Process engineers at semiconductor and coating plants need to share one high-purity gas supply among four tools. They need a ventilated gas valve manifold box: a closed steel cabinet with a door, holding valves and piping but no cylinder. The gases are nitrogen, argon, silane and ammonia, so a leak must never reach the room or the mains wiring.

An operator sets each tool's pressure by hand and reads it with the door shut. A fitter must be able to lock out and purge one tool's line while three run, and to change its regulator without cutting pipe. Gas must shut off on loss of power, air or exhaust, on a gas alarm, by a stop button, or by the site's contact.

Tightness and cleanliness outrank price: this is a premium product. The maker is a gas-equipment firm with machining, sheet-metal work, coating and a welding cleanroom. Its suppliers cast, mould, stamp, coil springs, finish metal and build electronics.

| Item | Target or limit |
|---|---|
| Volume | 300 a year |
| Overall, with all fittings | 700 wide, 390 deep, 870 high (mm) |
| Mass | 75 kg at most |
| Supply | up to 10 bar, 1/4 inch face seal, from the right |
| Each branch | 0.5 to 6 bar, 30 standard L/min, 3/8 inch weld stub, leaving downward |
| Nitrogen | 5.5 bar, 1/4 inch face seal, from the right |
| Vent to scrubber | 3/8 inch tube, to the left |
| Site air, mains | 5 to 6.2 bar; 110 to 240 V AC |
| Exhaust duct | fits 110 mm outside, on top; 200 Pa suction |
| Inflow, door open | 1 m/s over the opening |
| Gas joints | helium leak below 1 × 10⁻⁹ mbar·L/s |
| Door | opens 110° or more, shuts with under 50 N |
| Mounting | M8 floor anchors, or M6 studs on an open frame |
| Surroundings | indoors, 5 to 40 °C |

The designer's answer:

**What the brief asks of the gas path**

1. *Flow is easy; tightness is hard.* Four branches draw 120 standard L/min. At 10 bar gauge that is about 11 L/min of real volume, or 11 m/s in a 4.6 mm bore. So 4.6 mm serves for the fittings, and the effort goes into joints, seats and shutdown.

2. *Every shut-off valve shuts by spring and opens by air.* Lost air or power then closes all twelve: one inlet, four branch, four purge, and three for nitrogen, vent and venturi. Direct solenoid valves would put coils in the gas space.

**Fitting four lines into the bay**

3. *The lines stand upright, 90 mm apart.* Each runs from the supply header down through gauge, regulator, branch valve and purge block to its outlet. Header axis to outlet end is 421 mm. Laid across, the lines would need some 100 mm more width for four drops to the floor. The shell would grow from 560 to about 670 mm, and with its wall tabs to 747 mm, over the 700 limit. At 90 mm pitch the lock-out wing reaches 30 mm from its axis and the next valve's flange starts at 69, which leaves 39 mm for fingers.

4. *Face seals join the units; welds join the tubes and fittings within them.* An all-welded panel has fewer leak paths, but a new regulator would mean cutting pipe. Seventeen metal-gasket joints let units come out. The glands are long enough for each nut to slide clear of its male end. The regulator slides forward off two posts once two nuts and two set screws are undone.

5. *The branch valve is coaxial.* A side actuator stands 68 mm from the line's axis. Toward the front the window pane is only 57.5 mm away, so the cabinet would have to deepen; toward the rear the lock-out would lie behind the liner, out of reach through the door. Sideways only 8.5 mm would remain before the next line's 27 mm block, too little to lift the actuator's cap off. A hollow one-piece stem carries the gas through the piston instead. The price is two diaphragms and two laser seams per valve.

**Keeping leaks away from sparks**

6. *Gas below and in front, electrics in room air.* A welded deck and a sealed control box part the two. The gas space is under suction, so a leaking partition draws air toward the gas. Two pressure transducers and the door switch's cable, all at 24 V, remain on the gas side; whether their circuits must be intrinsically safe has to be worked out. Electrics on the door would need cables across the hinge. The 286 mm high control box, standing above the deck where 131 mm is free, would raise the product from 785 to about 940 mm, over 870. It therefore hangs behind the gas chamber, cooled through two rows of slots.

7. *The exhaust slot is not the bottleneck.* The 360 × 40 mm slot has 1.6 times the area of the 106 mm collar bore. The detector and exhaust switch sit in the spigot, where air from all parts of the gas space has met.

8. *Shutdown does not pass through the controller.* Stop-button contacts break both relay channels. Gas detector, exhaust switch and site contact lie in series in the relay's supply. The door switch goes only to the controller, because regulators are set with the door open.

**Forces that settle the valves and regulator**

9. *Cartridge valve (inlet, purge and station).* The diaphragm and 10 bar under it lift with about 160 N. The spring gives 59 N/mm × 4.2 mm = 248 N. The 34 mm piston pushes 880 mm² × 0.5 N/mm² = 440 N at 5 bar, against up to 325 N of resistance.

10. *Branch valve.* The spring gives 29.5 N/mm × 6.5 mm = 191 N, against about 140 N from the diaphragms and 7 bar at the outlet alone. Ten bar there, from a leaking regulator seat, adds 140 mm² × 0.3 N/mm² = 42 N and leaves only 9 N to seal: a stronger spring and a larger piston have to be worked out. The piston gives 829 mm² × 0.5 = 415 N against up to 365 N. A lock-out screw with a cone sloping at 20° to its axis wedges the stem down, even from full stroke.

11. *Regulator.* Three turns load the range spring to 68 N/mm × 3.1 mm = 210 N. Six bar on 264 mm² of diaphragm takes 158 N, and poppet spring and inlet gas add about 41 N. The 11 N left is less than a spring's usual tolerance, so a range spring with more load must be worked out.

12. *Purge.* A lower header feeds a valve behind each purge block. A 0.8 mm orifice limits the nitrogen. A venturi empties the header into the vent line, and three check valves keep process gas out of the nitrogen and scrubber air out of the header.

**Materials and making at 300 a year**

- Wetted metal is electropolished 316L, with nickel alloy C-22 diaphragms and PCTFE seats. The exceptions are the 304 regulator poppet spring and 316 gaskets.
- Shell, door, deck and liner: DC01 steel, laser cut, folded and powder coated. None needs a stamping tool. Shell and door are 3 mm; a fourth millimetre over some 1.4 m² adds about 11 kg and could pass the mass limit.
- Gas fittings: turned or milled from bar, most with weld sockets that locate the tubes.
- Hinge halves: investment cast in 17-4PH, 600 of each a year, then machined where they fit.
- Knobs: moulded acetal with 1° draft; flutes, hub and rib come in one shot.
- Diaphragms: 6,000 a year, blanked and pressed from 0.08 mm foil.
- Bought: gauges, filter, transducers, check valves, solenoid manifold, sensors, screen, stop button and rail devices.

**Order of assembly**

1. Weld and coat shell with deck and plenum; coat liner, control box and door.
2. Fit feet, tabs, port sleeves, entries, outlet labels and front controls.
3. In the cleanroom, slide nuts on glands, then weld headers, regulators and valve ends.
4. Fit seats, diaphragms, stems, springs and bonnets. In each branch valve the upper diaphragm is welded last, over piston and spring.
5. Join the lines with new gaskets and mount them in the liner; then add the purge valves' actuators from behind, since they are wider than the liner's holes.
6. Slide in liner, purge station and inlet feed from the rear; close the remaining tube joints with an orbital head.
7. Fit sensors, collar, control box, wires and hoses.
8. Hang the door and set the keeper from behind.
9. Test pressure, helium leakage and every shutdown; close the rear cover.

**Check against the brief**

| Target | Verdict |
|---|---|
| 300 a year | Processes chosen for it; not costed |
| 700 × 390 × 870 mm | 636 × 351 × 785 over tabs, stop button and collar: width and depth met, height to be checked with the hand valves |
| 75 kg | Estimated at 60 to 66 kg without the hand valves, covers and any added height; to be weighed with them |
| Supply 10 bar | To be tested under pressure; the cartridge springs hold by the sum above, the branch valves need stronger ones |
| 0.5 to 6 bar, 30 L/min | To be tested, above all 6 bar with flow |
| Gas, nitrogen, outlet and vent connections | Met: 1/4 inch face seals on the right, 3/8 inch stubs below and on the left |
| Nitrogen 5.5 bar, one line purged while three run | Met by layout from the branch valve down; **missed** for the regulator above it until the hand valves named below are in. Purge flow to be tested |
| Air 5 to 6.2 bar | To be tested at 5 bar, where the branch valve has only 50 N to spare; mains as below |
| Mains 110 to 240 V | Met by rating: the power supply takes 100 to 240 V and the breaker up to 400 V, where one for 230 V would fall 10 V short |
| Duct 110 mm | Met: collar 110 mm outside |
| Inflow 1 m/s | **Missed**: estimated 0.43 m/s |
| Helium leakage | To be tested on every unit |
| Door 110°, under 50 N | Angle met: 255° with free space beside it. Seals take about 30 N; closing force to be tested |
| Mounting | Met: 9 mm foot holes, 7 mm keyhole slots |
| 5 to 40 °C | To be tested with the control box under load |
| Pressure read with the door shut | Met: gauges reach 158 mm from the middle, the clear window 190 mm |
| No leak to room or mains | **Missed** at the open door and the open back until the covers below are in; partition seals to be tested |
| Shut-off on each loss or alarm | Laid out as above; to be tested |

The inflow miss comes from the duct. One metre per second over 402 × 502 mm is 0.20 m³/s, or 23 m/s in the collar. That needs over 300 Pa of velocity pressure alone, against 200 Pa available. Lines must be shut and purged before a joint is opened. Clear upright covers must close the opening, one of about 100 mm width to each line, with only one open at a time: 0.43 × 402 / 100 is 1.7 m/s, to be measured. How they clear the knobs has to be worked out.

Other trade-offs, all still open:
- A knob at its stop can give about 8 bar with no flow: 210 N over 264 mm². A 6 bar setting itself can rise to 199 N over 264 mm², or 7.5 bar, when flow stops, too near for a relief valve to tell the two apart. Tools and their lines must therefore be rated for the 10 bar that a leaking regulator seat could pass; a label on the frame above each outlet says so. The buyer must be asked whether they are.
- Socket welds leave small crevices, and the gauge's annulus is a dead end that needs repeated purging. Unless the buyer agrees to both, butt welds and a flow-through gauge are needed.
- Changing a regulator needs the inlet valve shut, so all four tools stop. Nor can that valve be locked. Each line needs a lockable hand valve above its regulator; its fit in the 870 − 785 = 85 mm of height left has to be worked out.
- The door has no stay; one must be added.
- Changing the filter needs the site's source shut and the rear cover off. That also bares the mains in the control box, so the cover must be split and its part over the box stay on. Where it parts, and how the filter and a spanner pass beside the box, has to be worked out.

Open points, none of them in the model below yet:
- Needed before release: hand valves, opening covers, split rear cover, door stay, stronger branch valve and regulator springs, larger branch valve pistons; also a decision on intrinsic safety and the buyer's answers.
- Diaphragm fatigue life is unproved and needs a cycle test.

design.py (build123d, millimetres) builds the pieces and their assembly, and ends with product, the parts list, where each made piece names the folder of its shop programs. Its other words: bodies: what moves as one, the first standing still; joins: how the copies of a body hold; joints: a tree, each at 0 in the pose drawn; stops: copies that meet at the end of a range; followers: pushed along until they touch; springs: their two ends; order: each copy with the way it comes from, and how far; show: about six seconds of the product at work; yearly: how many are made in a year; spec: the ratings, loads, sizes and flows of such a product; drives: what moves each axis; tools: tool points with their payload; harnesses: wires and cables with their ends, holds and runs, cut to length. Part 1 of 6:

FILE: design.py
"""Four-branch gas valve manifold box: x from the middle, y back from the front face, z up from the floor."""

import math

from build123d import *


# ---------------------------------------------------------------- cabinet
WIDTH, DEPTH, HEIGHT = 560, 285, 710
SHEET, THIN_SHEET, DUCT_SHEET, BRACKET_SHEET = 3, 2, 1.5, 2.5
BEND_R = 2  # inside radius of all bends in carbon steel
CORNER_GAP = 0.2  # the corners are drawn open as they leave the brake; the weld fills them and is dressed round
FOOT_H = 30
BOTTOM, MIDDLE, TOP = FOOT_H, FOOT_H + HEIGHT / 2, FOOT_H + HEIGHT
FRAME = 16  # front flange round the door
WALL_RETURN, ROOF_RETURN = 45, 30  # rear flanges
WALL_H = HEIGHT - 2 * FRAME
REBATE_W, REBATE_Y = 30, 22  # strips that carry the door seal and the fascia
REBATE_X, REBATE_Z = WIDTH / 2 - SHEET - REBATE_W / 2, HEIGHT / 2 - SHEET - REBATE_W / 2
FASCIA_W, FASCIA_H, FASCIA_Y = 500, 650, 12
FASCIA_BACK = FASCIA_Y + THIN_SHEET
COVER_W, COVER_H = 506, 690  # rear cover
COVER_SCREW_X, COVER_SCREW_Z = 244, 335
COVER_SIDE_ZS, COVER_END_XS = (-270, -90, 90, 270), (-110, 110)
BOSS_D, BOSS_SPIGOT, BOSS_H = 18, 15, 15  # takes an M6 lifting eye
BOSS_AT = [(x, y) for x in (-260, 260) for y in (35, DEPTH - 35)]
FOOT_W, FOOT_TOE, FOOT_TOP, FOOT_HOLE = 42, 32, 39, 9
FOOT_X, FOOT_IN = 246, 6  # the upright legs
FEET = [Pos(s * FOOT_X, y) * Rot(0, 0, turn) for s in (-1, 1) for y, turn in ((FOOT_IN, 0), (DEPTH - FOOT_IN, 180))]  # all toes point outward, for the anchors
FOOT_SCREWS = [(-11, 26), (11, 26)]
FOOT_SCREW_AT = [tuple((at * Pos(u, v)).position)[:2] for at in FEET for u, v in FOOT_SCREWS]
TAB_H, TAB_STAND, TAB_OUT, TAB_IN = 50, 36, 38, 25
TAB_ZS, TAB_SCREW_IN, TAB_SCREW_ZS = (-295, 295), 16, (-13, 13)
KEYHOLE_D, KEYHOLE_SLOT, KEYHOLE_RISE, KEYHOLE_AT = 16, 7, 15, (20, -5)
INTAKE_SLOT, INTAKE_PITCH, INTAKE_COUNT = (6, 45), 20, 18  # rows of slots in the rear cover
OUTLET_LABEL, OUTLET_LABEL_Z = (80, 9, 0.5), BOTTOM + 10.5  # on the flat of the floor's front flange
ENTRY_Y, GLAND_ZS, AIR_ENTRY_Z = 256, (690, 650), 230  # supply entries in the left wall
EARTH_STUD_Y, EARTH_STUD_ZS, COVER_EARTH_X = 220, (670, 195), -170  # on the left wall and the rear cover
CLINCH_HOLE, CLINCH_D = {4: 5.4, 5: 6.4}, {4: 7.9, 5: 8.7}
SITE_CABLE_D, SENSOR_CABLE_D = 5.7, 4

# ---------------------------------------------------------------- door, window, hinges, latch
DOOR_GAP, DOOR_DEEP = 3, 18
DOOR_W, DOOR_H = WIDTH - 2 * (FRAME + DOOR_GAP), HEIGHT - 2 * (FRAME + DOOR_GAP)
DOOR_SEAL_W, DOOR_SEAL_T = 8, 6
STIFFENER_W, STIFFENER_L = 42, 265
WINDOW_W, WINDOW_H, WINDOW_R, WINDOW_Z = 400, 500, 30, BOTTOM + 315  # outside of the black surround
SURROUND_W, SURROUND_LAP, SURROUND_WEB, SURROUND_LIP = 10, 4, 2, 3.5
PANE_T = 6
TRIM_W, TRIM_H, TRIM_GAP = 10, 10, 1  # hollow seal round the fascia's opening; it bears on the door, outside the surround
HINGE_X, HINGE_Y, HINGE_ZS = -269, -7.5, (MIDDLE - 245, MIDDLE + 245)
KNUCKLE_D, KNUCKLE_H, KNUCKLE_FACE = 14, 30, 0.4
CORNER_R = SHEET + BEND_R
CORNER = Vector(CORNER_R - WIDTH / 2 - HINGE_X, CORNER_R - HINGE_Y)  # from the hinge pin; the door swings until its face lies on this corner of the shell
DOOR_SWING = round(360 - math.degrees(math.atan2(CORNER.Y, CORNER.X) + math.asin((HINGE_Y + CORNER_R) / CORNER.length)), 1)
HINGE_FOOT, HINGE_NECK, HINGE_RIB = 10, 4, 5
HINGE_PIN_D, HINGE_PIN_DOWN, HINGE_PIN_UP = 6, 9.5, 22
HINGE_SCREW_ZS, HINGE_TAP = (-20.5, -12.5), 8.5
LEAF_T, LEAF_FROM, LEAF_TO, LEAF_STUD_X, LEAF_STUD_ZS = 3, 14, 38, 27, (-20, 20)
LATCH_X, SPINDLE_Z, SPINDLE_D, SPINDLE_FLATS = 234, BOTTOM + 372, 8, 6
PLATE_W, PLATE_H, PLATE_T, PLATE_DROP, PLATE_FLOOR = 32, 105, 6, 22, 4.5  # escutcheon; its middle lies below the spindle
HANDLE_W, HANDLE_L, HANDLE_POSTS, HANDLE_UNDER, HANDLE_FACE, HANDLE_DROP = 20, 78, PLATE_T + 0.5, 11, 17, 29
HANDLE_HUB, FINGER_ROOM, LATCH_EDGE_R = 14, 50, 2
LOCK_DROP, LOCK_FACE, LOCK_BOSS, LOCK_HOLE, LOCK_L, LOCK_TURNS = 36, 17.6, 12, 8.5, 16, 4
LATCH_SCREW_UP, LATCH_SCREW_DOWN, SCREW_SEAT_D, SCREW_SEAT = 20, 60, 10, 1.5
CASE_MIDDLE, CASE_SCREW_DOWN, CASE_SCREW_SEAT = (LATCH_SCREW_UP - LATCH_SCREW_DOWN) / 2, 44, 3
CASE_W, CASE_H, CASE_EAR, CASE_T, CASE_POCKET, CASE_WALL, CASE_EDGE_R = 31, 100, 4, 8, 7, 2, 1
CAM_ARM, CAM_W, CAM_HUB, CAM_T, CAM_GAP, CAM_TAP = 14, 6, 15, 4, 0.2, 7
SPINDLE_SHOULDER, SPINDLE_END = -SHEET - CAM_GAP, -SHEET - CAM_T
BOLT_W, BOLT_DROP, BOLT_TIP, BOLT_THROW, BOLT_PLAY = 18, 17.5, 19, 6, 0.15
BOLT_NOSE_W, BOLT_NOSE_Y, BOLT_NOSE_T, BOLT_NOSE_L = 10, 6, 5.3, 5
BOLT_BEVEL, BOLT_BEVEL_DEEP = 3.5, 5  # 35 degrees, and 1 longer than the bolt catches
CAM_POCKET, CAM_SCREW_ROOM = CAM_T + 3 * CAM_GAP, 9
BOLT_SPRING_DROP, BOLT_SPRING_END, BOLT_SPRING_HOLE = 22, 10, 4.4
POCKET_END, POCKET_R = CASE_WALL - CASE_W / 2, 2.2
BOLT_TAIL = POCKET_END + BOLT_THROW
HANDLE_SWING = math.degrees(math.asin(BOLT_THROW / CAM_ARM))
KEEPER_X, KEEPER_FACE, KEEPER_SLOT, KEEPER_H, KEEPER_SCREW_ZS = 254, -3.5, 9, 32, (-25, 25)
KEEPER_BASE, KEEPER_EARS = (19, 62), 7
KEEPER_CATCH = LATCH_X + BOLT_TIP - KEEPER_X - KEEPER_FACE
KEEPER_Z = SPINDLE_Z - BOLT_DROP
SWITCH_X, SWITCH_Z, SWITCH_SCREW_ZS = 270, BOTTOM + 280, (-11, 11)  # door switch

# ---------------------------------------------------------------- front controls
CONTROL_Z, SCREEN_X, STOP_X, LAMP_X = BOTTOM + 630, -14, 98, 166
SCREEN_W, SCREEN_H, SCREEN_FRONT, SCREEN_BACK = 134, 92, 5, 35
SCREEN_CUT, SCREEN_VIEW, SCREEN_CLAMP, SCREEN_CLAMP_Z = (122, 80), (98, 60), 8, 21
SCREEN_SOCKET_Y, SCREEN_SOCKET_Z = 28, 10
DOOR_PLAY = 1.5  # round each control that looks through the door
STOP_HOLE, STOP_HEAD, STOP_RISE, STOP_COLLAR, STOP_COLLAR_H, STOP_BARREL, STOP_TRAVEL = 22.3, 40, 30, 30, 10, 16, 5
STOP_BOSS_D, STOP_BOSS_BORE, CONTACT_PITCH, CONTACT_L = 41, 36, 10, 34
LAMP_HOLE, LAMP_D, LAMP_L, LENS_D = 19.2, 22, 28, 14

# ---------------------------------------------------------------- gas chamber, exhaust, side ports
STICK_PITCH, STICK_Y = 90, 62
STICK_XS = [(k - 1.5) * STICK_PITCH for k in range(4)]
INLET_X = STICK_XS[1]
TEE_XS = [x for x in STICK_XS if x != INLET_X]
STAND_OFF = 33  # from the sticks' axes to the liner
LINER_W, LINER_H, LINER_Z = 410, 530, BOTTOM + 305  # inside
LINER_Y = STICK_Y + STAND_OFF
LINER_BACK, LINER_TOP = LINER_Y + THIN_SHEET, LINER_Z + LINER_H / 2 + THIN_SHEET
LINER_FLANGE_X = 228
LINER_STUD_AT = [(x, LINER_Z + z) for x in (-218, 218) for z in (-230, 0, 230)]
OUTLET_HOLE, FITTING_HOLE, FEED_HOLE = 25, 13, 7
SWEEP_SLOT, SWEEP_PITCH, SWEEP_COUNT, SWEEP_Y = (10, 22), 16, 22, 31  # in the liner's floor
DRAW_SLOT, DRAW_Y = (360, 40), 69  # in the liner's roof and the deck: 1.6 times the collar's bore
BAY_DRAW_D, BAY_DRAW_AT = 40, (170, 180)  # draws on the space behind the liner, over the filter's joints
DECK_Z, DECK_LIP, DECK_BACK = LINER_TOP + 2, 15, DEPTH - SHEET  # parts the electrics above from the gas below
DECK_TOP = DECK_Z + DUCT_SHEET
WIRE_WAY, WIRE_WAY_Y, PARTITION_SEAL_W, PARTITION_SEAL_T = (360, 24), 262, 10, 4.5
PLENUM_W, PLENUM_L, PLENUM_H, PLENUM_Y = 400, 200, 28, 145
PLENUM_TOP = DECK_TOP + PLENUM_H
SENSOR_Z, SENSOR_THREAD, EXHAUST_SWITCH_L, DETECTOR_L = PLENUM_TOP + 28, 20, 42, 70
SENSOR_X, SENSOR_BOSS_D, SENSOR_BOSS_L = 62, 28, 12
COLLAR_Y, COLLAR_D, COLLAR_WALL, COLLAR_UP = 180, 110, 2, 45
COLLAR_BORE = COLLAR_D - 2 * COLLAR_WALL
SPIGOT_H, SPIGOT_GAP = 68, 6  # a rubber sleeve bridges the gap to the collar and takes up the tolerances of the shell
COUPLING_Z, COLLAR_DOWN = PLENUM_TOP + SPIGOT_H + SPIGOT_GAP / 2, TOP - PLENUM_TOP - SPIGOT_H - SPIGOT_GAP
COUPLING_L, COUPLING_BORE, COUPLING_WALL, BAND_W, BAND_T, BAND_BITE, BAND_PITCH = 32, 109, 3, 9, 0.7, 0.4, 19
WORM_D, WORM_L, WORM_AF, WORM_HEAD = 9, 16, 7, 6  # DIN 3017 clamp
COLLAR_FLANGE_D, COLLAR_FLANGE_T, COLLAR_STUD_R = 140, 3, 64
PORT_Y, INLET_PORT_Z, PURGE_PORT_Z = 180, BOTTOM + 454, BOTTOM + 157
PORT_FLANGE_D, PORT_FLANGE_T, PORT_FLATS = 54, 8, 50
PORT_THREAD, PORT_SPIGOT, PORT_BORE, SITE_X = 32, 10, 25, 255  # SITE_X: the face seals that the site's lines meet, inside the cabinet
SLEEVE_D, SLEEVE_BORE, SLEEVE_L, SLEEVE_BAND_D, SLEEVE_BAND_L = 34, 29, 26, 36, 13

# ---------------------------------------------------------------- tubes and 1/4 inch face seals (9/16-18 UNF)
HEADER_D, HEADER_WALL = 12.7, 1.2
TUBE_D, FEED_D, TUBE_WALL = 9.53, 6.35, 0.9
HEADER_SOCKET, TUBE_SOCKET, FEED_SOCKET = 12.8, 9.6, 6.4
SOCKET, DEEP_SOCKET = 2, 5.5  # depths of weld sockets
BORE, BEAD_D, BEAD_H, BEAD_W = 4.6, 7.85, 0.4, 1.6
SEAL_THREAD, SEAL_PITCH = 14.29, 1.411
NOSE_D, NOSE_L, MALE_THREAD_END, MALE_L = 12.2, 4.8, 13.4, 15.7
CONNECTOR_AF, CONNECTOR_HEX, CONNECTOR_L = 16, 6, 28
GLAND_HEAD, GLAND_COLLAR, GLAND_SHOULDER = 11.4, 12.65, 4.8
OUTLET_BORE, OUTLET_BORE_L = 7.7, 10  # matches the wall of the tool's 3/8 inch line, for an orbital weld
GAUGE_GLAND, LONG_GLAND, SHORT_GLAND, FEED_GLAND = 32, 42, 22, 33  # each nut slides clear of its male end, so that a unit comes out sideways
NUT_AF, NUT_ROUND, NUT_L, NUT_MOUTH, NUT_HEX, NUT_THREAD_L = 19.05, 18.8, 20.6, 12.7, 14, 10
NUT_BACK, NUT_HOLE, NUT_CORE, NUT_RELIEF_W = NUT_MOUTH - NUT_L, 9.8, SEAL_THREAD - SEAL_PITCH, 3
TEST_PORT_D, TEST_PORT_Z, TEST_PORT_ANGLE = 1.6, 1, 30
GASKET_D, GASKET_BORE, GASKET_T = 11.9, 5.6, 0.7
ADAPTER_AF, ADAPTER_HEX = 22, 10
TEE_D, TEE_L, TEE_BORE, TEE_SEAT, BRANCH_D, BRANCH_SOCKET, BRANCH_DROP = 17, 29, 10.2, 4.2, 15, 15.1, 37.3
TEE_STOP = TEE_L / 2 - DEEP_SOCKET
VALVE_END_L, VALVE_END_BORE = 25, 7
WALL_FLANGE_D, WALL_FLANGE_T, WALL_HUB_D, WALL_HUB_L = 28, 3, 16, 7
HEADER_SHIM, HEADER_HOLE = 1, 8  # shims are picked to suit the folded liner, and its holes let the header lie where the sticks put it
HEADER_END_L, HEADER_END_TAP = LINER_W / 2 - WALL_FLANGE_T - HEADER_SHIM - STICK_XS[-1] - TEE_STOP, 13
PURGE_END_L, REDUCER_SOCKET = 32, 4
FEED_R, VENT_R, FEED_JOINT_Y, PURGE_FEED_X, PURGE_JOINT_Y = 12.7, 19, 145, 194, 113
WELD_END, FILTER_AF, FILTER_L, FILTER_ROOM = 12, 19, 84, 16  # bought units in the feed lines
FORK_X, FORK_H, FORK_FOOT, FORK_PRONG = 198, 44, 25, 14
TRANSDUCER_L, TRANSDUCER_BLOCK, TRANSDUCER_D, TRANSDUCER_H = 48, 18, 22, 75
CHECK_D, CHECK_L, CHECK_ROOM, CHECK_SEAT_Z, CHECK_DISC, CHECK_LIFT = 22, 42, 16, 16, 2, 1.2

# ---------------------------------------------------------------- diaphragm valves: heights along the stem
STROKE, FOIL, ARCH_RISE, ARCH_BLEND, LAND, LAND_RELIEF = 0.5, 0.08, 0.45, 0.5, 0.25, 0.2
SLOT_W, SLOT_DEEP, HUB_FLATS, HUB_FLATS_H, VENT_D = 1, 1.2, 7, 1.5, 1.5  # for the fitter's tools; VENT_D: leak test ports
BLOCK, BLOCK_FACE, EDGE = 27, 17.5, 1  # inlet body and junction blocks
BLOCK_STOP = BLOCK / 2 - SOCKET  # where a tube ends in a block
VALVE_END_STOP = BLOCK / 2 + VALVE_END_L - DEEP_SOCKET
PURGE_TAIL_X = STICK_XS[-1] + BLOCK_STOP + PURGE_END_L - REDUCER_SOCKET
SEAT_D, SEAT_BORE, SEAT_H, SEAT_POCKET, SEAT_RIDGE = 8, 4, 2.1, 1.5, 5.5
BARB_D, BARB_ZS = 8.25, (0.3, 0.8)
CHAMBER_D, LEDGE_D, HUB_D, HUB_H = 20, 22, 8, 2.4
WAY_D, WAY_X = 3, 6.5  # drillings from the chamber to the header
LEDGE_Z, PILOT_H, BONNET_PILOT_Z, BONNET_THREAD = 10, 1, 12, 23
HUB_DROP = STROKE / 2  # a diaphragm is level and free at half stroke; it is drawn so, with its centre this far into the shut stem
HUB_Z = LEDGE_Z - HUB_DROP
SEAT_Z = HUB_Z - HUB_H - SEAT_H
CHAMBER_Z = SEAT_Z + SEAT_POCKET
UNDER_ROOM_Z, UNDER_WAY_Z = -7, -10  # in the inlet body, toward the second stick
BONNET_VENT_Z, BONNET_AF, BONNET_HEX_Z, NECK_Z, NECK_THREAD, NECK_THREAD_Z = 24.5, 17, 27, 33, 14, 40.5
BONNET_NUT_D, BONNET_NUT_AF, BONNET_NUT_BORE, BONNET_NUT_Z = 26, 24, 19.8, 22
STEM_D, STEM_PLAY, STEM_TAP, STEM_RING_Z = 6, 0.05, 6, 42
ACTUATOR_D, ACTUATOR_NECK_D, ACTUATOR_FLOOR, ACTUATOR_PORT_Z, ACTUATOR_RIM, ACTUATOR_TOP = 44, 20, 46, 47.3, 64, 68
ACTUATOR_THREAD, ACTUATOR_THREAD_Z, PORT_FLAT, SHOULDER_R = 36, 58, 0.9, 3
AIR_SEAT_D, BREATHER_SEAT_D, AIR_TAP, AIR_TAP_THROUGH, AIR_WAY_D = 12, 9, 5.2, 7, 2
CAP_PINS, DRUM_PINS, CUP_PINS, PISTON_PINS = (13, 3, 3), (18, 3, 2), (15, 3, 3), (12, 2, 2.5)  # holes for pin spanners: radius, diameter, depth
PISTON_BORE, PISTON_Z, PISTON_H, PISTON_WEB, GROOVE_Z, GROOVE_W, GROOVE_DEEP = 34, 47, 6.5, 3.5, 3, 2, 1.2
CORD = 1.5  # of all O-rings
SPRING_POCKET, SPRING_BOSS, STOP_SKIRT = 18, 12, 24
# coaxial branch valve: heights from the joint of its flanges
FLANGE_W, FLANGE_D, FLANGE_T, FLANGE_GAP, EAR_RELIEF = 42, 26, 7, 0.2, 1.2
FLANGE_BOLTS = [(x, y) for x in (-17, 17) for y in (-8.5, 8.5)]
LOWER_LEDGE_Z, UPPER_LEDGE_Z, BODY_NECK_D, BODY_END_Z, BODY_CAVITY = -1, 60.5, 20, -11, 16
LOWER_HUB_Z, UPPER_HUB_Z = LOWER_LEDGE_Z - HUB_DROP, UPPER_LEDGE_Z - HUB_DROP
BRANCH_SEAT_Z = LOWER_HUB_Z - HUB_H - SEAT_H
BRANCH_WEB, BRANCH_WAY_D, YOKE_THROAT = 2, 2.5, 13
BUSH_WINDOWS = [(13, 9), (25, 5)]  # middle and height
YOKE_D, YOKE_TOP, YOKE_SPIGOT, YOKE_END, YOKE_WINDOW, BUSH_D, BUSH_TOP = 28, 29, 24, 35, 18, 20, 35.5
DRUM_SCREW_Z, DRUM_SCREW_L, DRUM_SCREW_ANGLES, CONE_POINT, YOKE_GROOVE_D, YOKE_GROOVE_W = 32.3, 5, (90, 210, 330), 0.75, 22.2, 2
FLOW_STEM_D, FLOW_COLLAR, FLOW_THREAD, FLOW_PITCH, FLOW_FLATS_ZS = 10, 12.5, 9, 0.75, (48, 53)
NOZZLE_D, WELD_RING_H, POPPET_SHANK = 6.5, 1, 5
DRUM_D, DRUM_NECK_D, DRUM_Z, DRUM_FLOOR, DRUM_SEAM, DRUM_RIM, DRUM_ROOF, DRUM_TOP = 50, 33, 35, 39, 57, 62.5, 64.5, 68
DRUM_THREAD, CAP_THREAD_Z, DRUM_PORT_Z, BREATHER_Z = 44, 63, 40.5, 49
RING_PISTON_Z, CUP_SEAT_Z, CUP_Z, CUP_THREAD, HEAD_ROOM, HEAD_ROOF, HEAD_PILOT, HEAD_TOP = 40.5, 52.5, 58, 38, 10, 64.2, 66.5, 69.5
LOCKOUT_Z, LOCKOUT_TIP, LOCKOUT_TURNS, LOCKOUT_THREAD, LOCKOUT_PITCH, LOCKOUT_TAP = 3.6, 6.4, 4, 4, 0.5, 9.5
LOCKOUT_BORE, LOCKOUT_POINT, LOCKOUT_THREAD_L, FLOW_NECK_D, FLOW_NECK_Z = LOCKOUT_THREAD - LOCKOUT_PITCH, 1, 8.5, 7.4, 5.5
WING_W, WING_L, WING_T, WING_EYE = 13, 6.5, 4, 3.5
WEDGE = math.tan(math.radians(20))  # slope of the screw's cone and of the stem's collar
LOCKED_TIP = LOCKOUT_TIP - LOCKOUT_TURNS * LOCKOUT_PITCH
LOCKOUT_L = FLANGE_W / 2 - LOCKED_TIP + LOCKOUT_PITCH  # a turn is left to wedge with; then the wing meets the flange and spares the seat
FLOW_COLLAR_Z = LOCKOUT_Z - LOCKOUT_POINT / 2 - WEDGE * (FLOW_COLLAR / 2 - LOCKED_TIP)  # its rim stays under the point at full stroke

# ---------------------------------------------------------------- regulator and gauge: depths toward the front
REG_W, REG_H, REG_BACK, REG_FACE, REG_BEVEL = 40, 40, -15, 19, 2.5
POST_X, POST_DROP, POST_D, POST_PIN, POST_PIN_L, POST_TAP, POST_SCREW_Z = 13, 11, 10, 6, 9, 10, -10
REG_THREAD, REG_PILOT_Z, REG_LEDGE_D, REG_LEDGE_Z, REG_CHAMBER_D, REG_FLOOR = 33, 14, 32, 12, 27, 8.5
RETAINER_THREAD, RETAINER_PITCH, RETAINER_SLOT, RETAINER_Z, REG_SEAT_Z, REG_SEAT_D, REG_ORIFICE = 10, 0.75, 2, 5.3, 3.5, 9.2, 3.2
GUIDE_D, GUIDE_FLOOR, GUIDE_Z, GUIDE_L, REG_STEM_D, REG_STEM_END, OVERTRAVEL = 7, -13, -4.5, 3, 2, 10.5, 0.25
SENSE_D, SENSE_WELL, SENSE_Z, REG_WAY_Y = 1.5, 2.5, 6, 10  # delivery pressure to the gauge
RANGE_SPRING_Z, UPPER_PLATE_Z, SCREW_COLLAR_Z, BONNET_ROOF, BONNET_END = 15, 35, 37.5, 39.5, 45
HUB_TOP, PLATE_FLATS, BONNET_FLATS, BONNET_FLATS_Z, REG_VENT_Z = 19, 17, 19, 40, 27.5
REG_NUT_D, REG_NUT_FLATS, REG_NUT_Z, BONNET_D, BONNET_NOSE_D, BONNET_SHOULDER = 36, 34, 25, 29, 22, 31
KNOB_D, KNOB_Z, KNOB_ROOF, KNOB_SCREW_Z, SHANK_END, KNOB_FACE = 29, 34, 48.5, 51, 53, 55
KNOB_WALL, KNOB_HUB, KNOB_FLUTES, DRAFT = 2.5, 11, 12, 1
CROWN_D, CROWN_H, CROWN_GROOVE_R, FLUTE_D, FLUTE_DEEP, FLUTE_Z, KNOB_RIB, KNOB_BLEND = 18, 0.4, 1, 6, 0.7, 38, 5, 0.8
ADJUST_THREAD, ADJUST_PITCH, SHANK_D, SHANK_FLAT = 8, 1, 6, 2.5
KNOB_TURNS = (KNOB_Z - BONNET_SHOULDER) / ADJUST_PITCH
GAUGE_BLOCK, GAUGE_BLOCK_H, GAUGE_ROOM_Z = 17, 24, 3
NECK_D, NECK_BORE, NECK_L, NECK_SPIGOT, NECK_SEAT = 13, 8, 28, 18, 1
GAUGE_WELD_Y = 11.5  # butt weld of 1/4 inch tube
GAUGE_D, GAUGE_BACK, GAUGE_FRONT, DIAL_D, DIAL_Z, GAUGE_SWEEP = 46, 15, 33, 40, 29, 270
GAUGE_BAR = 12  # a long tick every 2 bar, a short one every 0.5
DIAL_SCREW_AT, DIAL_SCREW_D, DIAL_SCREW_H = [(-3, -12), (3, -12)], 2.6, 0.5

# outside diameter, bore, inner and outer diameter of the arch, its rise
VALVE_FOIL = (LEDGE_D - 0.2, 3.1, STEM_D, CHAMBER_D, ARCH_RISE)
STEM_FOIL = (LEDGE_D - 0.2, NOZZLE_D + 0.1, HUB_D, CHAMBER_D, ARCH_RISE)
REG_FOIL = (REG_LEDGE_D - 0.2, 5.1, HUB_D, REG_CHAMBER_D, 0.7)

# outside diameter, wire, fitted length, free length, active coils
ACTUATOR_SPRING = (17.5, 2.5, 14, 18.2, 2)  # shuts with 250 N against 160 N from the diaphragm and 10 bar under it
VALVE_SPRING = (17, 2.2, 14, 20.5, 2.5)  # shuts a branch valve with 190 N against 140 N from its diaphragms and 7 bar at the outlet alone
RANGE_SPRING = (15, 2.5, UPPER_PLATE_Z - RANGE_SPRING_Z, 20.1, 3)
POPPET_SPRING = (6.5, 1, GUIDE_Z - GUIDE_FLOOR, 11, 4)
BOLT_SPRING = (4, 0.6, BOLT_SPRING_END - POCKET_END, 31.5, 22)  # 10 N drive the greased bolt home under the load of the seals
CHECK_SPRING = (9, 0.4, 8, 11, 4)

# ---------------------------------------------------------------- levels down a stick
HEADER_Z = BOTTOM + 488
TOP_SEAL_Z = HEADER_Z - BRANCH_DROP - GASKET_T  # each seal level is the bead of its gland
GAUGE_Z = TOP_SEAL_Z - GAUGE_GLAND + SOCKET - GAUGE_BLOCK_H / 2
REG_Z = GAUGE_Z - GAUGE_BLOCK_H / 2 - NECK_L - REG_H / 2
POST_Z = REG_Z - POST_DROP
POST_XS = [x + s * POST_X for x in STICK_XS for s in (-1, 1)]
MID_SEAL_Z = REG_Z - REG_H / 2 - ADAPTER_HEX - MALE_L - GASKET_T
VALVE_Z = MID_SEAL_Z - LONG_GLAND + SOCKET - HEAD_TOP
LOW_SEAL_Z = VALVE_Z + BODY_END_Z - ADAPTER_HEX + SOCKET - SHORT_GLAND
PURGE_Z = LOW_SEAL_Z - GASKET_T - MALE_L - BLOCK / 2
OUTLET_L = 18
OUTLET_Z = PURGE_Z - BLOCK / 2 - OUTLET_L
OUT_SEAL_Z = OUTLET_Z - GASKET_T

# ---------------------------------------------------------------- purge and vent station behind the liner
RESTRICTOR_L, RESTRICTOR_BORE, RESTRICTOR_LAND = 10, 0.8, 2  # 30 standard L/min of nitrogen at 5.5 bar
VENT_VALVE_Y = PURGE_JOINT_Y + TRANSDUCER_L + BLOCK_STOP
CHECK_Y = VENT_VALVE_Y + BLOCK_STOP + CHECK_L
NITROGEN_Y, NITROGEN_JOG = CHECK_Y + RESTRICTOR_L + BLOCK_STOP, 22
BODY_SCREWS, BODY_TAP = [(-8, -8), (8, 8)], 7.5
VENTURI_X, VENT_Y, VENT_Z, VENT_TURN_X, VENT_JOINT_X, VENT_END_X = 90, 112, 75, -60, -110, -WIDTH / 2 - 30
# the venturi's lengths run with the flow, from its suction port
VENTURI_D, VENTURI_HALF, VENTURI_NECK_D, VENTURI_END, SUCTION_D, SUCTION_END, SUCTION_SEAT = 20, 12, 13, 36, 9, 3, 7.5
DIFFUSER = [(2.6, 14), (3.2, 20), (4, 26), (5, VENTURI_END - SOCKET)]  # steps for a cone of 7 degrees
JET_BORE, JET_FROM = 1.2, -2  # 70 standard L/min of nitrogen at 5.5 bar
JET_TIP = 3.4  # so near the throat that the spreading jet lands inside it; it draws down to an estimated 0.25 bar absolute
JET_D, JET_BACK, JET_SPIGOT, JET_SHOULDER, JET_NOSE_D = 16, -20, 12, -6, 6
STAND_W, STAND_L, STAND_H, STAND_FOOT = 150, 110, PURGE_Z - BLOCK / 2 - BOTTOM - SHEET, 23
STAND_X, STAND_Y = (PURGE_FEED_X + VENTURI_X) / 2, (VENT_VALVE_Y + NITROGEN_Y) / 2
STAND_STUD_AT = [(s * (STAND_W - THIN_SHEET) / 2 - 13, y) for s in (-1, 1) for y in (-35, 25)]

# ---------------------------------------------------------------- service space behind the liner
RAIL_L, RAIL_W, RAIL_DEEP = 390, 30, 12
MANIFOLD_X, MANIFOLD_Y, MANIFOLD_L, MANIFOLD_W, MANIFOLD_H, MANIFOLD_FOOT, MANIFOLD_SCREW_X, MANIFOLD_CUT = 12.5, 243, 182, 56, 24, 4, 100, (172, 46)
STATIONS, STATION_PITCH, STATION_Y, SUPPLY_X, FITTING_H = 12, 10.5, -17, -78, 16.7
SILENCER_AT, SILENCER_THREAD, SILENCER_PITCH, SILENCER_TAP = (-75, 10), 9.73, 0.907, 8  # G1/8
PANEL_X, PANEL_Y, PANEL_Z = -36, 200, 498  # the control box, at the height of its rail
BOX_W, BOX_DEEP, BOX_BOTTOM, BOX_TOP = 388, DECK_BACK - PANEL_Y, 315, DECK_Z - 3
INTAKE_AT = [(PANEL_X, -185), (PANEL_X, -20), (0, 270)]  # down from the rear cover's middle: two rows cool the control box, the lowest feeds the gas space
BOX_GLAND_X, BOX_GLAND_YS = 144, (222, 244, 266)
PILLAR_D, PILLAR_L, PILLAR_TAP = 14, PANEL_Y - LINER_BACK, 14
PANEL_FACE = PANEL_Y + THIN_SHEET
PILLAR_AT = [(x, PANEL_Z + z) for x in (-194, 140) for z in (-62, 62)]
DIN_X, DIN_L, DIN_W, DIN_H, DIN_T, DIN_SCREW_X = -76, 294, 35, 7.5, 1, 142  # 35 x 7.5 top-hat rail
DEVICE_HOOK = 5.5
DEVICE_Y = PANEL_FACE + DIN_H - DEVICE_HOOK
DUCT_X, DUCT_L, DUCT_W, DUCT_H, DUCT_ZS, DUCT_SCREW_X, DUCT_PITCH = -22, 325, 25, 60, (-87, 87), 137.5, 12.5
BOARD_X, BOARD_W, BOARD_H, BOARD_T, BOARD_LIFT = 113, 80, 100, 1.6, 8
BOARD_HOLES = [(x, y) for x in (-35, 35) for y in (-45, 45)]
TIE_MOUNT_W, TIE_MOUNT_H = 12.5, 4
PLENUM_TIE_Y, PLENUM_TIE_XS = 150, (-147, -122, 155, 175)
LINER_TIE_AT = [(170, 420), (0, 420), (-10, 485)]
WALL_TIE_Y = 130
LACING_W, LACING_H, LACING_T, LACING_FOOT, LACING_Y, LACING_Z, HOSE_D, TIE_SLOT = 300, 14, 4, 20, 162, 240, 4, (4, 5)
LACED_AT = {2: -105, 3: -32, 4: 32, 5: 105}  # by air fitting: where its hose crosses the lacing bar
PANEL_EARTH_AT, RING_TERMINAL_T = (-212, -130), 1.5  # the earth wires' ring terminals fill the gap under each earth nut and the earth screw
PANEL_NUTS = [*[(DIN_X + s * DIN_SCREW_X, 0) for s in (-1, 1)], *[(DUCT_X + s * DUCT_SCREW_X, z) for s in (-1, 1) for z in DUCT_ZS], PANEL_EARTH_AT]
PLC_W, PLC_H, PLC_D, PLC_SHOULDER, PLC_ENTRY, PLC_POLES, PLC_PITCH = 110, 100, 75, 53, 43, 18, 5.08
# width, height, depth, height of the nose, depth of the shoulders, wire entries above and below
DEVICES = {"stop": (8, 45, 35, 25, 25, 0), **dict.fromkeys(("earth", "terminal"), (5.2, 47.7, 47.5, 33.4, 37, 1)),
           "breaker": (35.6, 85, 73.5, 45, 49.5, 2), "supply": (54, 90, 58, 45, 36, 6), "relay": (36, 90, 71, 45, 49.5, 6), "controller": (PLC_W,)}
RAIL_ROW = [(kind, DEVICES[kind][0]) for kind in ("stop", "earth", "earth", "terminal", "terminal", "breaker", "supply", "relay", "controller", "stop")]
ENTRY_DEPTH = 0.6  # of a device's shoulders
# headers of the interface board: across and up from its middle, and their nets
VALVE_NETS = [f"V{k}" for k in range(1, STATIONS + 1)]
HEADERS = {
    "J1": (30, -34, ["+24V", "GND"]),
    "J2": (-12.5, -38, [*VALVE_NETS, "LAMP"]),
    "J3": (-14.5, 38, ["LOGIC", "GND", "SAFE", "DOOR", "EXHAUST", "GAS", "PERMIT", "SAFE", "P_INLET", "P_PURGE"]),
    "J4": (15.5, -38, ["PERMIT", "GND", "PILOT", "SAFE", "SOURCE_A", "SOURCE_B"]),
    "J5": (-2, -22, [*VALVE_NETS, "GND"]),
    "J6": (30, -22, ["FIELD", "GND", "DOOR"]),
    "J7": (-2, 22, ["GAS", "EXHAUST"]),
    "J8": (30, 32, ["FIELD", "GND", "GAS"]),
    "J9": (-27, 22, ["FIELD", "GND"]),
    "J10": (10.5, 38, ["EXHAUST", "PERMIT", "SOURCE_A", "SOURCE_B"]),
    "J11": (32, 18, ["LAMP", "GND"]),
    "J12": (30, 5, ["FIELD", "GND", "P_INLET"]),
    "J13": (30, -9, ["FIELD", "GND", "P_PURGE"]),
}

COARSE = {2: 0.4, 3: 0.5, 4: 0.7, 5: 0.8, 6: 1, 8: 1.25}
CLEAR = {3: 3.4, 4: 4.5, 5: 5.5, 6: 6.6}
STUD_CLEAR = {4: 6, 5: 7}  # over a weld stud's flange
SUNK_HEAD = 2.24  # head of an ISO 10642 screw, in diameters
DRILL_POINT = 0.18  # of a 140 degree drill, in diameters
RELIEF = 0.3  # the groove behind an inside thread is this much larger than the thread
RUN_OUT = 1.2  # width of the groove between a small thread and its shoulder
UP, DOWN = (Align.CENTER, Align.CENTER, Align.MIN), (Align.CENTER, Align.CENTER, Align.MAX)
CUT = Mode.SUBTRACT


# ================================================================ places: where a piece's own z points
def front(x, y, z):
    return Location((x, y, z), (90, 0, 0))


def rear(x, y, z):
    return Location((x, y, z), (-90, 0, 0))


def right(x, y, z):
    return Location((x, y, z), (0, 90, 0))


def left(x, y, z):
    return Location((x, y, z), (0, -90, 0))


def down(x, y, z):
    return Location((x, y, z), (0, 180, 0))


# ================================================================ shared sketches and features
def stepped(start, *steps):
    """Half section about z from start: each step is (diameter, to), or (diameter, diameter, to) for a cone."""
    points, z = [(0, start)], start
    for *sizes, to in steps:
        points += [p for p in ((sizes[0] / 2, z), (sizes[-1] / 2, to)) if p != points[-1]]
        z = to
    with BuildSketch(Plane.XZ) as section:
        Polygon(*points, (0, z), align=None)
    return section.sketch


def turned(start, *steps):
    with BuildPart() as form:
        revolve(stepped(start, *steps), Axis.Z)
    return form.part


def hexagon(flats, low, high):
    """A hexagon with turned corners and chamfered ends."""
    corners, lead = 1.13 * flats, 0.04 * flats
    with BuildPart() as form:
        with BuildSketch(Plane.XY.offset(low)):
            RegularPolygon(flats / 2, 6, major_radius=False)
        extrude(amount=high - low)
        revolve(stepped(low, (0.97 * flats, corners, low + lead), (corners, high - lead), (corners, 0.97 * flats, high)), Axis.Z, mode=Mode.INTERSECT)
    return form.part


def tapped(d, depth, pitch=None):
    """A blind tapped hole down from z = 0, with its core drilling and point."""
    pitch = pitch or COARSE[d]
    core, drilled = d - pitch, depth + 2 * pitch
    return turned(0, (d, -depth), (core, -drilled), (core, 0.1, -drilled - DRILL_POINT * core))


def ring(outside, bore, height):
    with BuildPart() as form:
        with BuildSketch():
            Circle(outside / 2)
            Circle(bore / 2, mode=CUT)
        extrude(amount=height)
    return form.part


def folded(plane, thickness, radius, *points):
    """Section of a sheet with square bends, from the corners of its middle line."""
    line = [Vector(p) for p in points]
    normals = [(b - a).normalized().rotate(Axis.Z, 90) * thickness / 2 for a, b in zip(line, line[1:])]
    shifts = [normals[0], *(a + b for a, b in zip(normals, normals[1:])), normals[-1]]
    with BuildSketch(plane) as section:
        Polygon(*(p - s for p, s in zip(line, shifts)), *[p + s for p, s in zip(line, shifts)][::-1], align=None)
        for corner, a, b in zip(line[1:], normals, normals[1:]):
            inward = (a + b) * math.copysign(1, a.cross(b).Z)
            fillet(section.vertices().sort_by_distance(corner - inward)[0], radius + thickness)
            fillet(section.vertices().sort_by_distance(corner + inward)[0], radius)
    return section.sketch


def pan(width, length, deep, thickness):
    """A sheet with its outer face on z = 0 and four flanges folded down, relieved at the corners."""
    bend, half = BEND_R + thickness, thickness / 2
    with BuildPart() as form:
        for plane, across, along in ((Plane.XZ, width, length), (Plane.YZ, length, width)):
            side = across / 2 - half
            extrude(folded(plane, thickness, BEND_R, (-side, -deep), (-side, -half), (side, -half), (side, -deep)), along / 2 - bend, both=True)
            with BuildSketch(plane):
                with Locations((-side, -(deep + bend) / 2), (side, -(deep + bend) / 2)):
                    Rectangle(thickness, deep - bend)
            extrude(amount=along / 2 - thickness - CORNER_GAP, both=True)
    return form.part


def window_outline(inset, z):
    with BuildSketch(Plane.XY.offset(z)) as outline:
        RectangleRounded(WINDOW_W - 2 * inset, WINDOW_H - 2 * inset, WINDOW_R - inset)
    return outline.sketch


def spanner_flats(across, low, high):
    """What is milled from a round piece to leave two flats."""
    with BuildPart() as waste:
        with Locations((-across, 0, low), (across, 0, low)):
            Box(across, 2 * across, high - low, align=UP)
    return waste.part


def driver_slot(top, width=SLOT_W):
    with BuildPart() as waste:
        with Locations((0, 0, top)):
            Box(width, 12 * width, SLOT_DEEP, align=DOWN)
    return waste.part


def diaphragm(outside, bore, hub, chamber, rise):
    """A foil with flat rim and centre. Between them it arches away from the gas, so that pressure only stretches it and the stroke only tilts it."""
    half = (chamber - hub) / 4
    slope = math.degrees(2 * math.atan(rise / half))
    crown = half / math.sin(math.radians(slope)) - ARCH_BLEND
    with BuildPart() as foil:
        with BuildSketch(Plane.XZ):
            with BuildLine():
                for z in (0, FOIL):
                    last = Line((bore / 2, z), (hub / 2, z))
                    for radius, turn in ((ARCH_BLEND - z, slope), (crown + z, -2 * slope), (ARCH_BLEND - z, slope)):
                        last = JernArc(last @ 1, last % 1, radius, turn)
                    Line(last @ 1, (outside / 2, z))
                for d in (bore, outside):
                    Line((d / 2, 0), (d / 2, FOIL))
            make_face()
        revolve(axis=Axis.Z)
    return foil.part


def sealing_land(chamber, ledge, foot):
    """The step that relieves a clamping face, so that all its force bears on a narrow ring of the diaphragm's rim."""
    return chamber + 2 * LAND, ledge - 0.1, foot + LAND_RELIEF


def seat_pocket(floor):
    """Steps of a seat's pocket, with the undercut for its barb."""
    return (SEAT_D, floor + BARB_ZS[0]), (SEAT_D + RELIEF, floor + BARB_ZS[1]), (SEAT_D, floor + SEAT_POCKET)


def bead():
    """Section of a face seal's bead, with its crown on z = 0 and its face below."""
    with BuildSketch(Plane.XZ) as section:
        with BuildLine():
            arc = ThreePointArc(((BEAD_D - BEAD_W) / 2, -BEAD_H), (BEAD_D / 2, 0), ((BEAD_D + BEAD_W) / 2, -BEAD_H))
            Line(arc @ 1, arc @ 0)
        make_face()
    return section.sketch


def male_end(length):
    """Face seal 1/4 male, not yet bored: its tip on z = 0, the thread below."""
    with BuildPart() as form:
        revolve(stepped(-BEAD_H, (NOSE_D, -NOSE_L), (NOSE_D, SEAL_THREAD, -NOSE_L - 1), (SEAL_THREAD, -MALE_THREAD_END), (NOSE_D, -length)), Axis.Z)
        revolve(bead(), Axis.Z)
    return form.part


def bent_tube(corners, d=FEED_D, radius=FEED_R):
    with BuildPart() as tube:
        with BuildLine() as path:
            FilletPolyline(*corners, radius=radius)
        with BuildSketch(Plane(corners[0], z_dir=Vector(corners[1]) - Vector(corners[0]))):
            Circle(d / 2)
            Circle(d / 2 - TUBE_WALL, mode=CUT)
        sweep(path=path.wire())
    return tube.part


def straight_tube(length):
    return ring(FEED_D, FEED_D - 2 * TUBE_WALL, length)


# ================================================================ shell
def end_pan():
    """Roof or floor, with the deeper rear flange that takes the cover."""
    with BuildPart() as form:
        add(pan(WIDTH, DEPTH, FRAME, SHEET))
        with Locations((0, (DEPTH - SHEET) / 2, -FRAME)):
            Box(WIDTH - 2 * (WALL_RETURN + CORNER_GAP), SHEET, ROOF_RETURN - FRAME, align=DOWN)
        with Locations(*[rear(x, DEPTH / 2, COVER_SCREW_Z - HEIGHT / 2) for x in COVER_END_XS]):
            Hole(CLINCH_HOLE[5] / 2, SHEET)
    return form.part


def make_roof():
    with BuildPart() as roof:
        add(end_pan())
        with BuildSketch():
            with Locations((0, COLLAR_Y - DEPTH / 2)):
                Circle(COLLAR_D / 2 + 0.5)
                with PolarLocations(COLLAR_STUD_R, 4, 45):
                    Circle(STUD_CLEAR[4] / 2)
            with Locations(*[(x, y - DEPTH / 2) for x, y in BOSS_AT]):
                Circle(BOSS_SPIGOT / 2 + 0.1)
        extrude(amount=-SHEET, mode=CUT)
    return roof.part


def make_floor():
    with BuildPart() as floor:
        add(end_pan())
        with BuildSketch():
            with Locations(*[(x, y - DEPTH / 2) for x, y in FOOT_SCREW_AT]):
                Circle(CLINCH_HOLE[5] / 2)
            with Locations(*[(x, STICK_Y - DEPTH / 2) for x in STICK_XS]):
                Circle(OUTLET_HOLE / 2)  # the tools' lines leave here
        extrude(amount=-SHEET, mode=CUT)
    return floor.part


def wall(inward):
    """A side wall with its outer face on x = 0, its flanges toward inward."""
    half = SHEET / 2
    with BuildPart() as form:
        extrude(folded(Plane.XY, SHEET, BEND_R, (inward * FRAME, half), (inward * half, half), (inward * half, DEPTH - half), (inward * WALL_RETURN, DEPTH - half)), WALL_H / 2, both=True)
        with Locations(*[rear(inward * (WIDTH / 2 - COVER_SCREW_X), DEPTH, z) for z in COVER_SIDE_ZS], *[rear(inward * TAB_SCREW_IN, DEPTH, z + v) for z in TAB_ZS for v in TAB_SCREW_ZS]):
            Hole(CLINCH_HOLE[5] / 2, SHEET)
    return form.part


def make_left_wall():
    with BuildPart() as side:
        add(wall(1))
        with Locations(*[front(WIDTH / 2 + HINGE_X, 0, z + v - MIDDLE) for z in HINGE_ZS for v in HINGE_SCREW_ZS]):
            Hole(CLEAR[4] / 2, SHEET)
        with Locations(*[left(0, ENTRY_Y, z - MIDDLE) for z in (*GLAND_ZS, AIR_ENTRY_Z, VENT_Z)]):
            Hole(8.1, SHEET)  # M16 entries
    return side.part


def make_right_wall():
    with BuildPart() as side:
        add(wall(-1))
        with Locations(*[right(0, PORT_Y, z - MIDDLE) for z in (INLET_PORT_Z, PURGE_PORT_Z)]):
            Hole(PORT_THREAD / 2 + 0.25, SHEET)
    return side.part


def make_cross_rebate():
    with BuildPart() as strip:
        Box(2 * REBATE_X - REBATE_W, REBATE_W, SHEET, align=DOWN)
    return strip.part


def make_hinge_rebate():
    with BuildPart() as strip:
        Box(REBATE_W, HEIGHT - 2 * (SHEET + BEND_R), SHEET, align=DOWN)
        with Locations(*[(HINGE_X + REBATE_X, z + sum(HINGE_SCREW_ZS) / 2 - MIDDLE) for z in HINGE_ZS]):
            Box(8, 18, SHEET, align=DOWN, mode=CUT)  # way in for the hinge screws
    return strip.part

def make_latch_rebate():
    with BuildPart() as strip:
        Box(REBATE_W, HEIGHT - 2 * (SHEET + BEND_R), SHEET, align=DOWN)
        with Locations((KEEPER_X - REBATE_X, KEEPER_Z - MIDDLE)):
            with Locations((KEEPER_FACE - 0.2 + KEEPER_SLOT / 2, 0)):
                Box(KEEPER_SLOT, KEEPER_H + 1, SHEET, align=DOWN, mode=CUT)
            with Locations(*[(0, v) for v in KEEPER_SCREW_ZS]):
                Hole(1.5)  # M3
        with Locations(*[(SWITCH_X - REBATE_X, SWITCH_Z + v - MIDDLE) for v in SWITCH_SCREW_ZS]):
            Hole(CLEAR[3] / 2)
        with Locations((SWITCH_X - REBATE_X, SWITCH_Z - MIDDLE)):
            Hole(3)  # the door switch's cable
    return strip.part


def make_fascia():
    with BuildPart() as fascia:
        add(pan(FASCIA_W, FASCIA_H, REBATE_Y - FASCIA_Y, THIN_SHEET))
        with BuildSketch():
            with Locations((0, WINDOW_Z - MIDDLE)):
                add(window_outline(-TRIM_GAP, 0))
            with Locations((SCREEN_X, CONTROL_Z - MIDDLE)):
                Rectangle(*SCREEN_CUT)
            with Locations((STOP_X, CONTROL_Z - MIDDLE)):
                Circle(STOP_BOSS_BORE / 2 + 1.6)
            with Locations((LAMP_X, CONTROL_Z - MIDDLE)):
                Circle(LAMP_HOLE / 2)
        extrude(amount=-THIN_SHEET, mode=CUT)
    return fascia.part


def make_button_boss():
    """Brings the stop button's seat out flush with the door."""
    with BuildPart() as boss:
        revolve(stepped(0, (STOP_BOSS_D, -FASCIA_Y), (STOP_BOSS_BORE + 3, -FASCIA_BACK)), Axis.Z)
        revolve(stepped(0, (STOP_HOLE, -THIN_SHEET), (STOP_BOSS_BORE, -FASCIA_BACK)), Axis.Z, mode=CUT)
    return boss.part


def make_lifting_boss():
    with BuildPart() as boss:
        revolve(stepped(0, (BOSS_SPIGOT, -SHEET), (BOSS_D, -BOSS_H)), Axis.Z)
        CounterSinkHole(3, SUNK_HEAD * 3, counter_sink_angle=90)  # M6
    return boss.part


def make_rear_cover():
    with BuildPart() as cover:
        with BuildSketch():
            RectangleRounded(COVER_W, COVER_H, 6)
            with Locations(*cover_screw_places()):
                Circle(CLEAR[6] / 2, mode=CUT)  # M5, with play for the welded shell
            with Locations(*INTAKE_AT):
                with GridLocations(INTAKE_PITCH, 0, INTAKE_COUNT, 1):
                    SlotOverall(INTAKE_SLOT[1], INTAKE_SLOT[0], rotation=90, mode=CUT)
        extrude(amount=SHEET)
    return cover.part


def cover_screw_places():
    return [*[(s * COVER_SCREW_X, z) for s in (-1, 1) for z in COVER_SIDE_ZS], *[(x, s * COVER_SCREW_Z) for s in (-1, 1) for x in COVER_END_XS]]


def make_foot():
    half = BRACKET_SHEET / 2
    with BuildPart() as foot:
        extrude(folded(Plane.YZ, BRACKET_SHEET, BRACKET_SHEET, (-FOOT_TOE, half), (0, half), (0, FOOT_H - half), (FOOT_TOP, FOOT_H - half)), FOOT_W / 2, both=True)
        fillet(foot.edges().filter_by(Axis.Z).group_by(Axis.Y)[0], 6)
        with Locations(Pos(0, -FOOT_TOE / 2 - 2, BRACKET_SHEET), front(0, -half, FOOT_H / 2)):
            Hole(FOOT_HOLE / 2, BRACKET_SHEET)  # for M8 anchors
        with Locations(*[(u, v, FOOT_H) for u, v in FOOT_SCREWS]):
            Hole(CLEAR[5] / 2, BRACKET_SHEET)
    return foot.part


def make_right_tab():
    """Hangs on an open frame's upright, so that the rear cover can still be taken off."""
    half = BRACKET_SHEET / 2
    with BuildPart() as tab:
        extrude(folded(Plane.XY, BRACKET_SHEET, BRACKET_SHEET, (-TAB_IN, half), (-half, half), (-half, TAB_STAND - half), (TAB_OUT, TAB_STAND - half)), TAB_H / 2, both=True)
        fillet(tab.edges().filter_by(Axis.Y).group_by(Axis.X)[-1], 6)
        with BuildSketch(Plane.XZ.offset(-TAB_STAND)):
            with Locations(KEYHOLE_AT):
                Circle(KEYHOLE_D / 2)
                with Locations((0, KEYHOLE_RISE / 2)):
                    SlotCenterToCenter(KEYHOLE_RISE, KEYHOLE_SLOT, rotation=90)
        extrude(amount=BRACKET_SHEET, mode=CUT)
        with Locations(*[front(-TAB_SCREW_IN, 0, z) for z in TAB_SCREW_ZS]):
            Hole(CLEAR[5] / 2, BRACKET_SHEET)
    return tab.part


def make_left_tab():
    with BuildPart() as tab:
        add(make_right_tab())
        mirror(about=Plane.YZ, mode=Mode.REPLACE)
    return tab.part


# ================================================================ door
def make_door():
    bend = SHEET + BEND_R
    with BuildPart() as door:
        add(pan(DOOR_W, DOOR_H, DOOR_DEEP, SHEET))
        with BuildSketch():
            with Locations((0, WINDOW_Z - MIDDLE)):
                add(window_outline(SURROUND_LAP, 0))
            with Locations((SCREEN_X, CONTROL_Z - MIDDLE)):  # the controls stay on the fascia when the door opens
                RectangleRounded(SCREEN_W + 2 * DOOR_PLAY, SCREEN_H + 2 * DOOR_PLAY, 3 + DOOR_PLAY)
            with Locations((STOP_X, CONTROL_Z - MIDDLE)):
                Circle(STOP_BOSS_D / 2 + DOOR_PLAY)
            with Locations((LAMP_X, CONTROL_Z - MIDDLE)):
                Circle(LAMP_D / 2 + DOOR_PLAY)
            with Locations((LATCH_X, SPINDLE_Z - MIDDLE)):
                Circle(SPINDLE_D / 2 + 0.25)
                with Locations((0, LATCH_SCREW_UP), (0, -CASE_SCREW_DOWN), (0, -LATCH_SCREW_DOWN)):
                    Circle(CLEAR[4] / 2)
        extrude(amount=-SHEET, mode=CUT)
        with Locations(*[((bend - DOOR_W) / 2, z + KNUCKLE_H / 2 - MIDDLE) for z in HINGE_ZS]):
            Box(bend, KNUCKLE_H + 1, DOOR_DEEP, align=DOWN, mode=CUT)  # the hinges' necks pass here
    return door.part


def make_door_stiffener():
    """Spot welded inside the door's free edge, above and below the latch."""
    with BuildPart() as strip:
        with BuildSketch():
            RectangleRounded(STIFFENER_W, STIFFENER_L, 5)
        extrude(amount=DUCT_SHEET)
    return strip.part


def make_window_surround():
    with BuildPart() as surround:
        extrude(window_outline(0, SURROUND_LIP), -SHEET - 2 * SURROUND_LIP)
        extrude(window_outline(SURROUND_W, SURROUND_LIP), -SHEET - 2 * SURROUND_LIP, mode=CUT)
        fillet(surround.edges().group_by(Axis.Z)[-1], 1.8)
        extrude(window_outline(-1, 0) - window_outline(SURROUND_LAP, 0), -SHEET, mode=CUT)
        extrude(window_outline(SURROUND_LAP + SURROUND_WEB, (PANE_T - SHEET) / 2), -PANE_T, mode=CUT)
    return surround.part


def make_window_pane():
    with BuildPart() as pane:
        extrude(window_outline(SURROUND_LAP + SURROUND_WEB, (PANE_T - SHEET) / 2), -PANE_T)
    return pane.part


def make_fascia_trim():
    with BuildPart() as trim:
        extrude(window_outline(-TRIM_GAP - TRIM_W, 0) - window_outline(-TRIM_GAP, 0), TRIM_H)
        fillet(trim.edges().group_by(Axis.Z)[-1], 3.5)
    return trim.part


def make_door_seal():
    """Keeps out dust and cushions the door, with some 15 N on the latch. The fascia's trim seals the gas chamber, with as much again."""
    with BuildPart() as seal:
        with BuildSketch():
            Rectangle(WIDTH - 2 * FRAME, HEIGHT - 2 * FRAME)
            Rectangle(WIDTH - 2 * (FRAME + DOOR_SEAL_W), HEIGHT - 2 * (FRAME + DOOR_SEAL_W), mode=CUT)
        extrude(amount=DOOR_SEAL_T)
    return seal.part
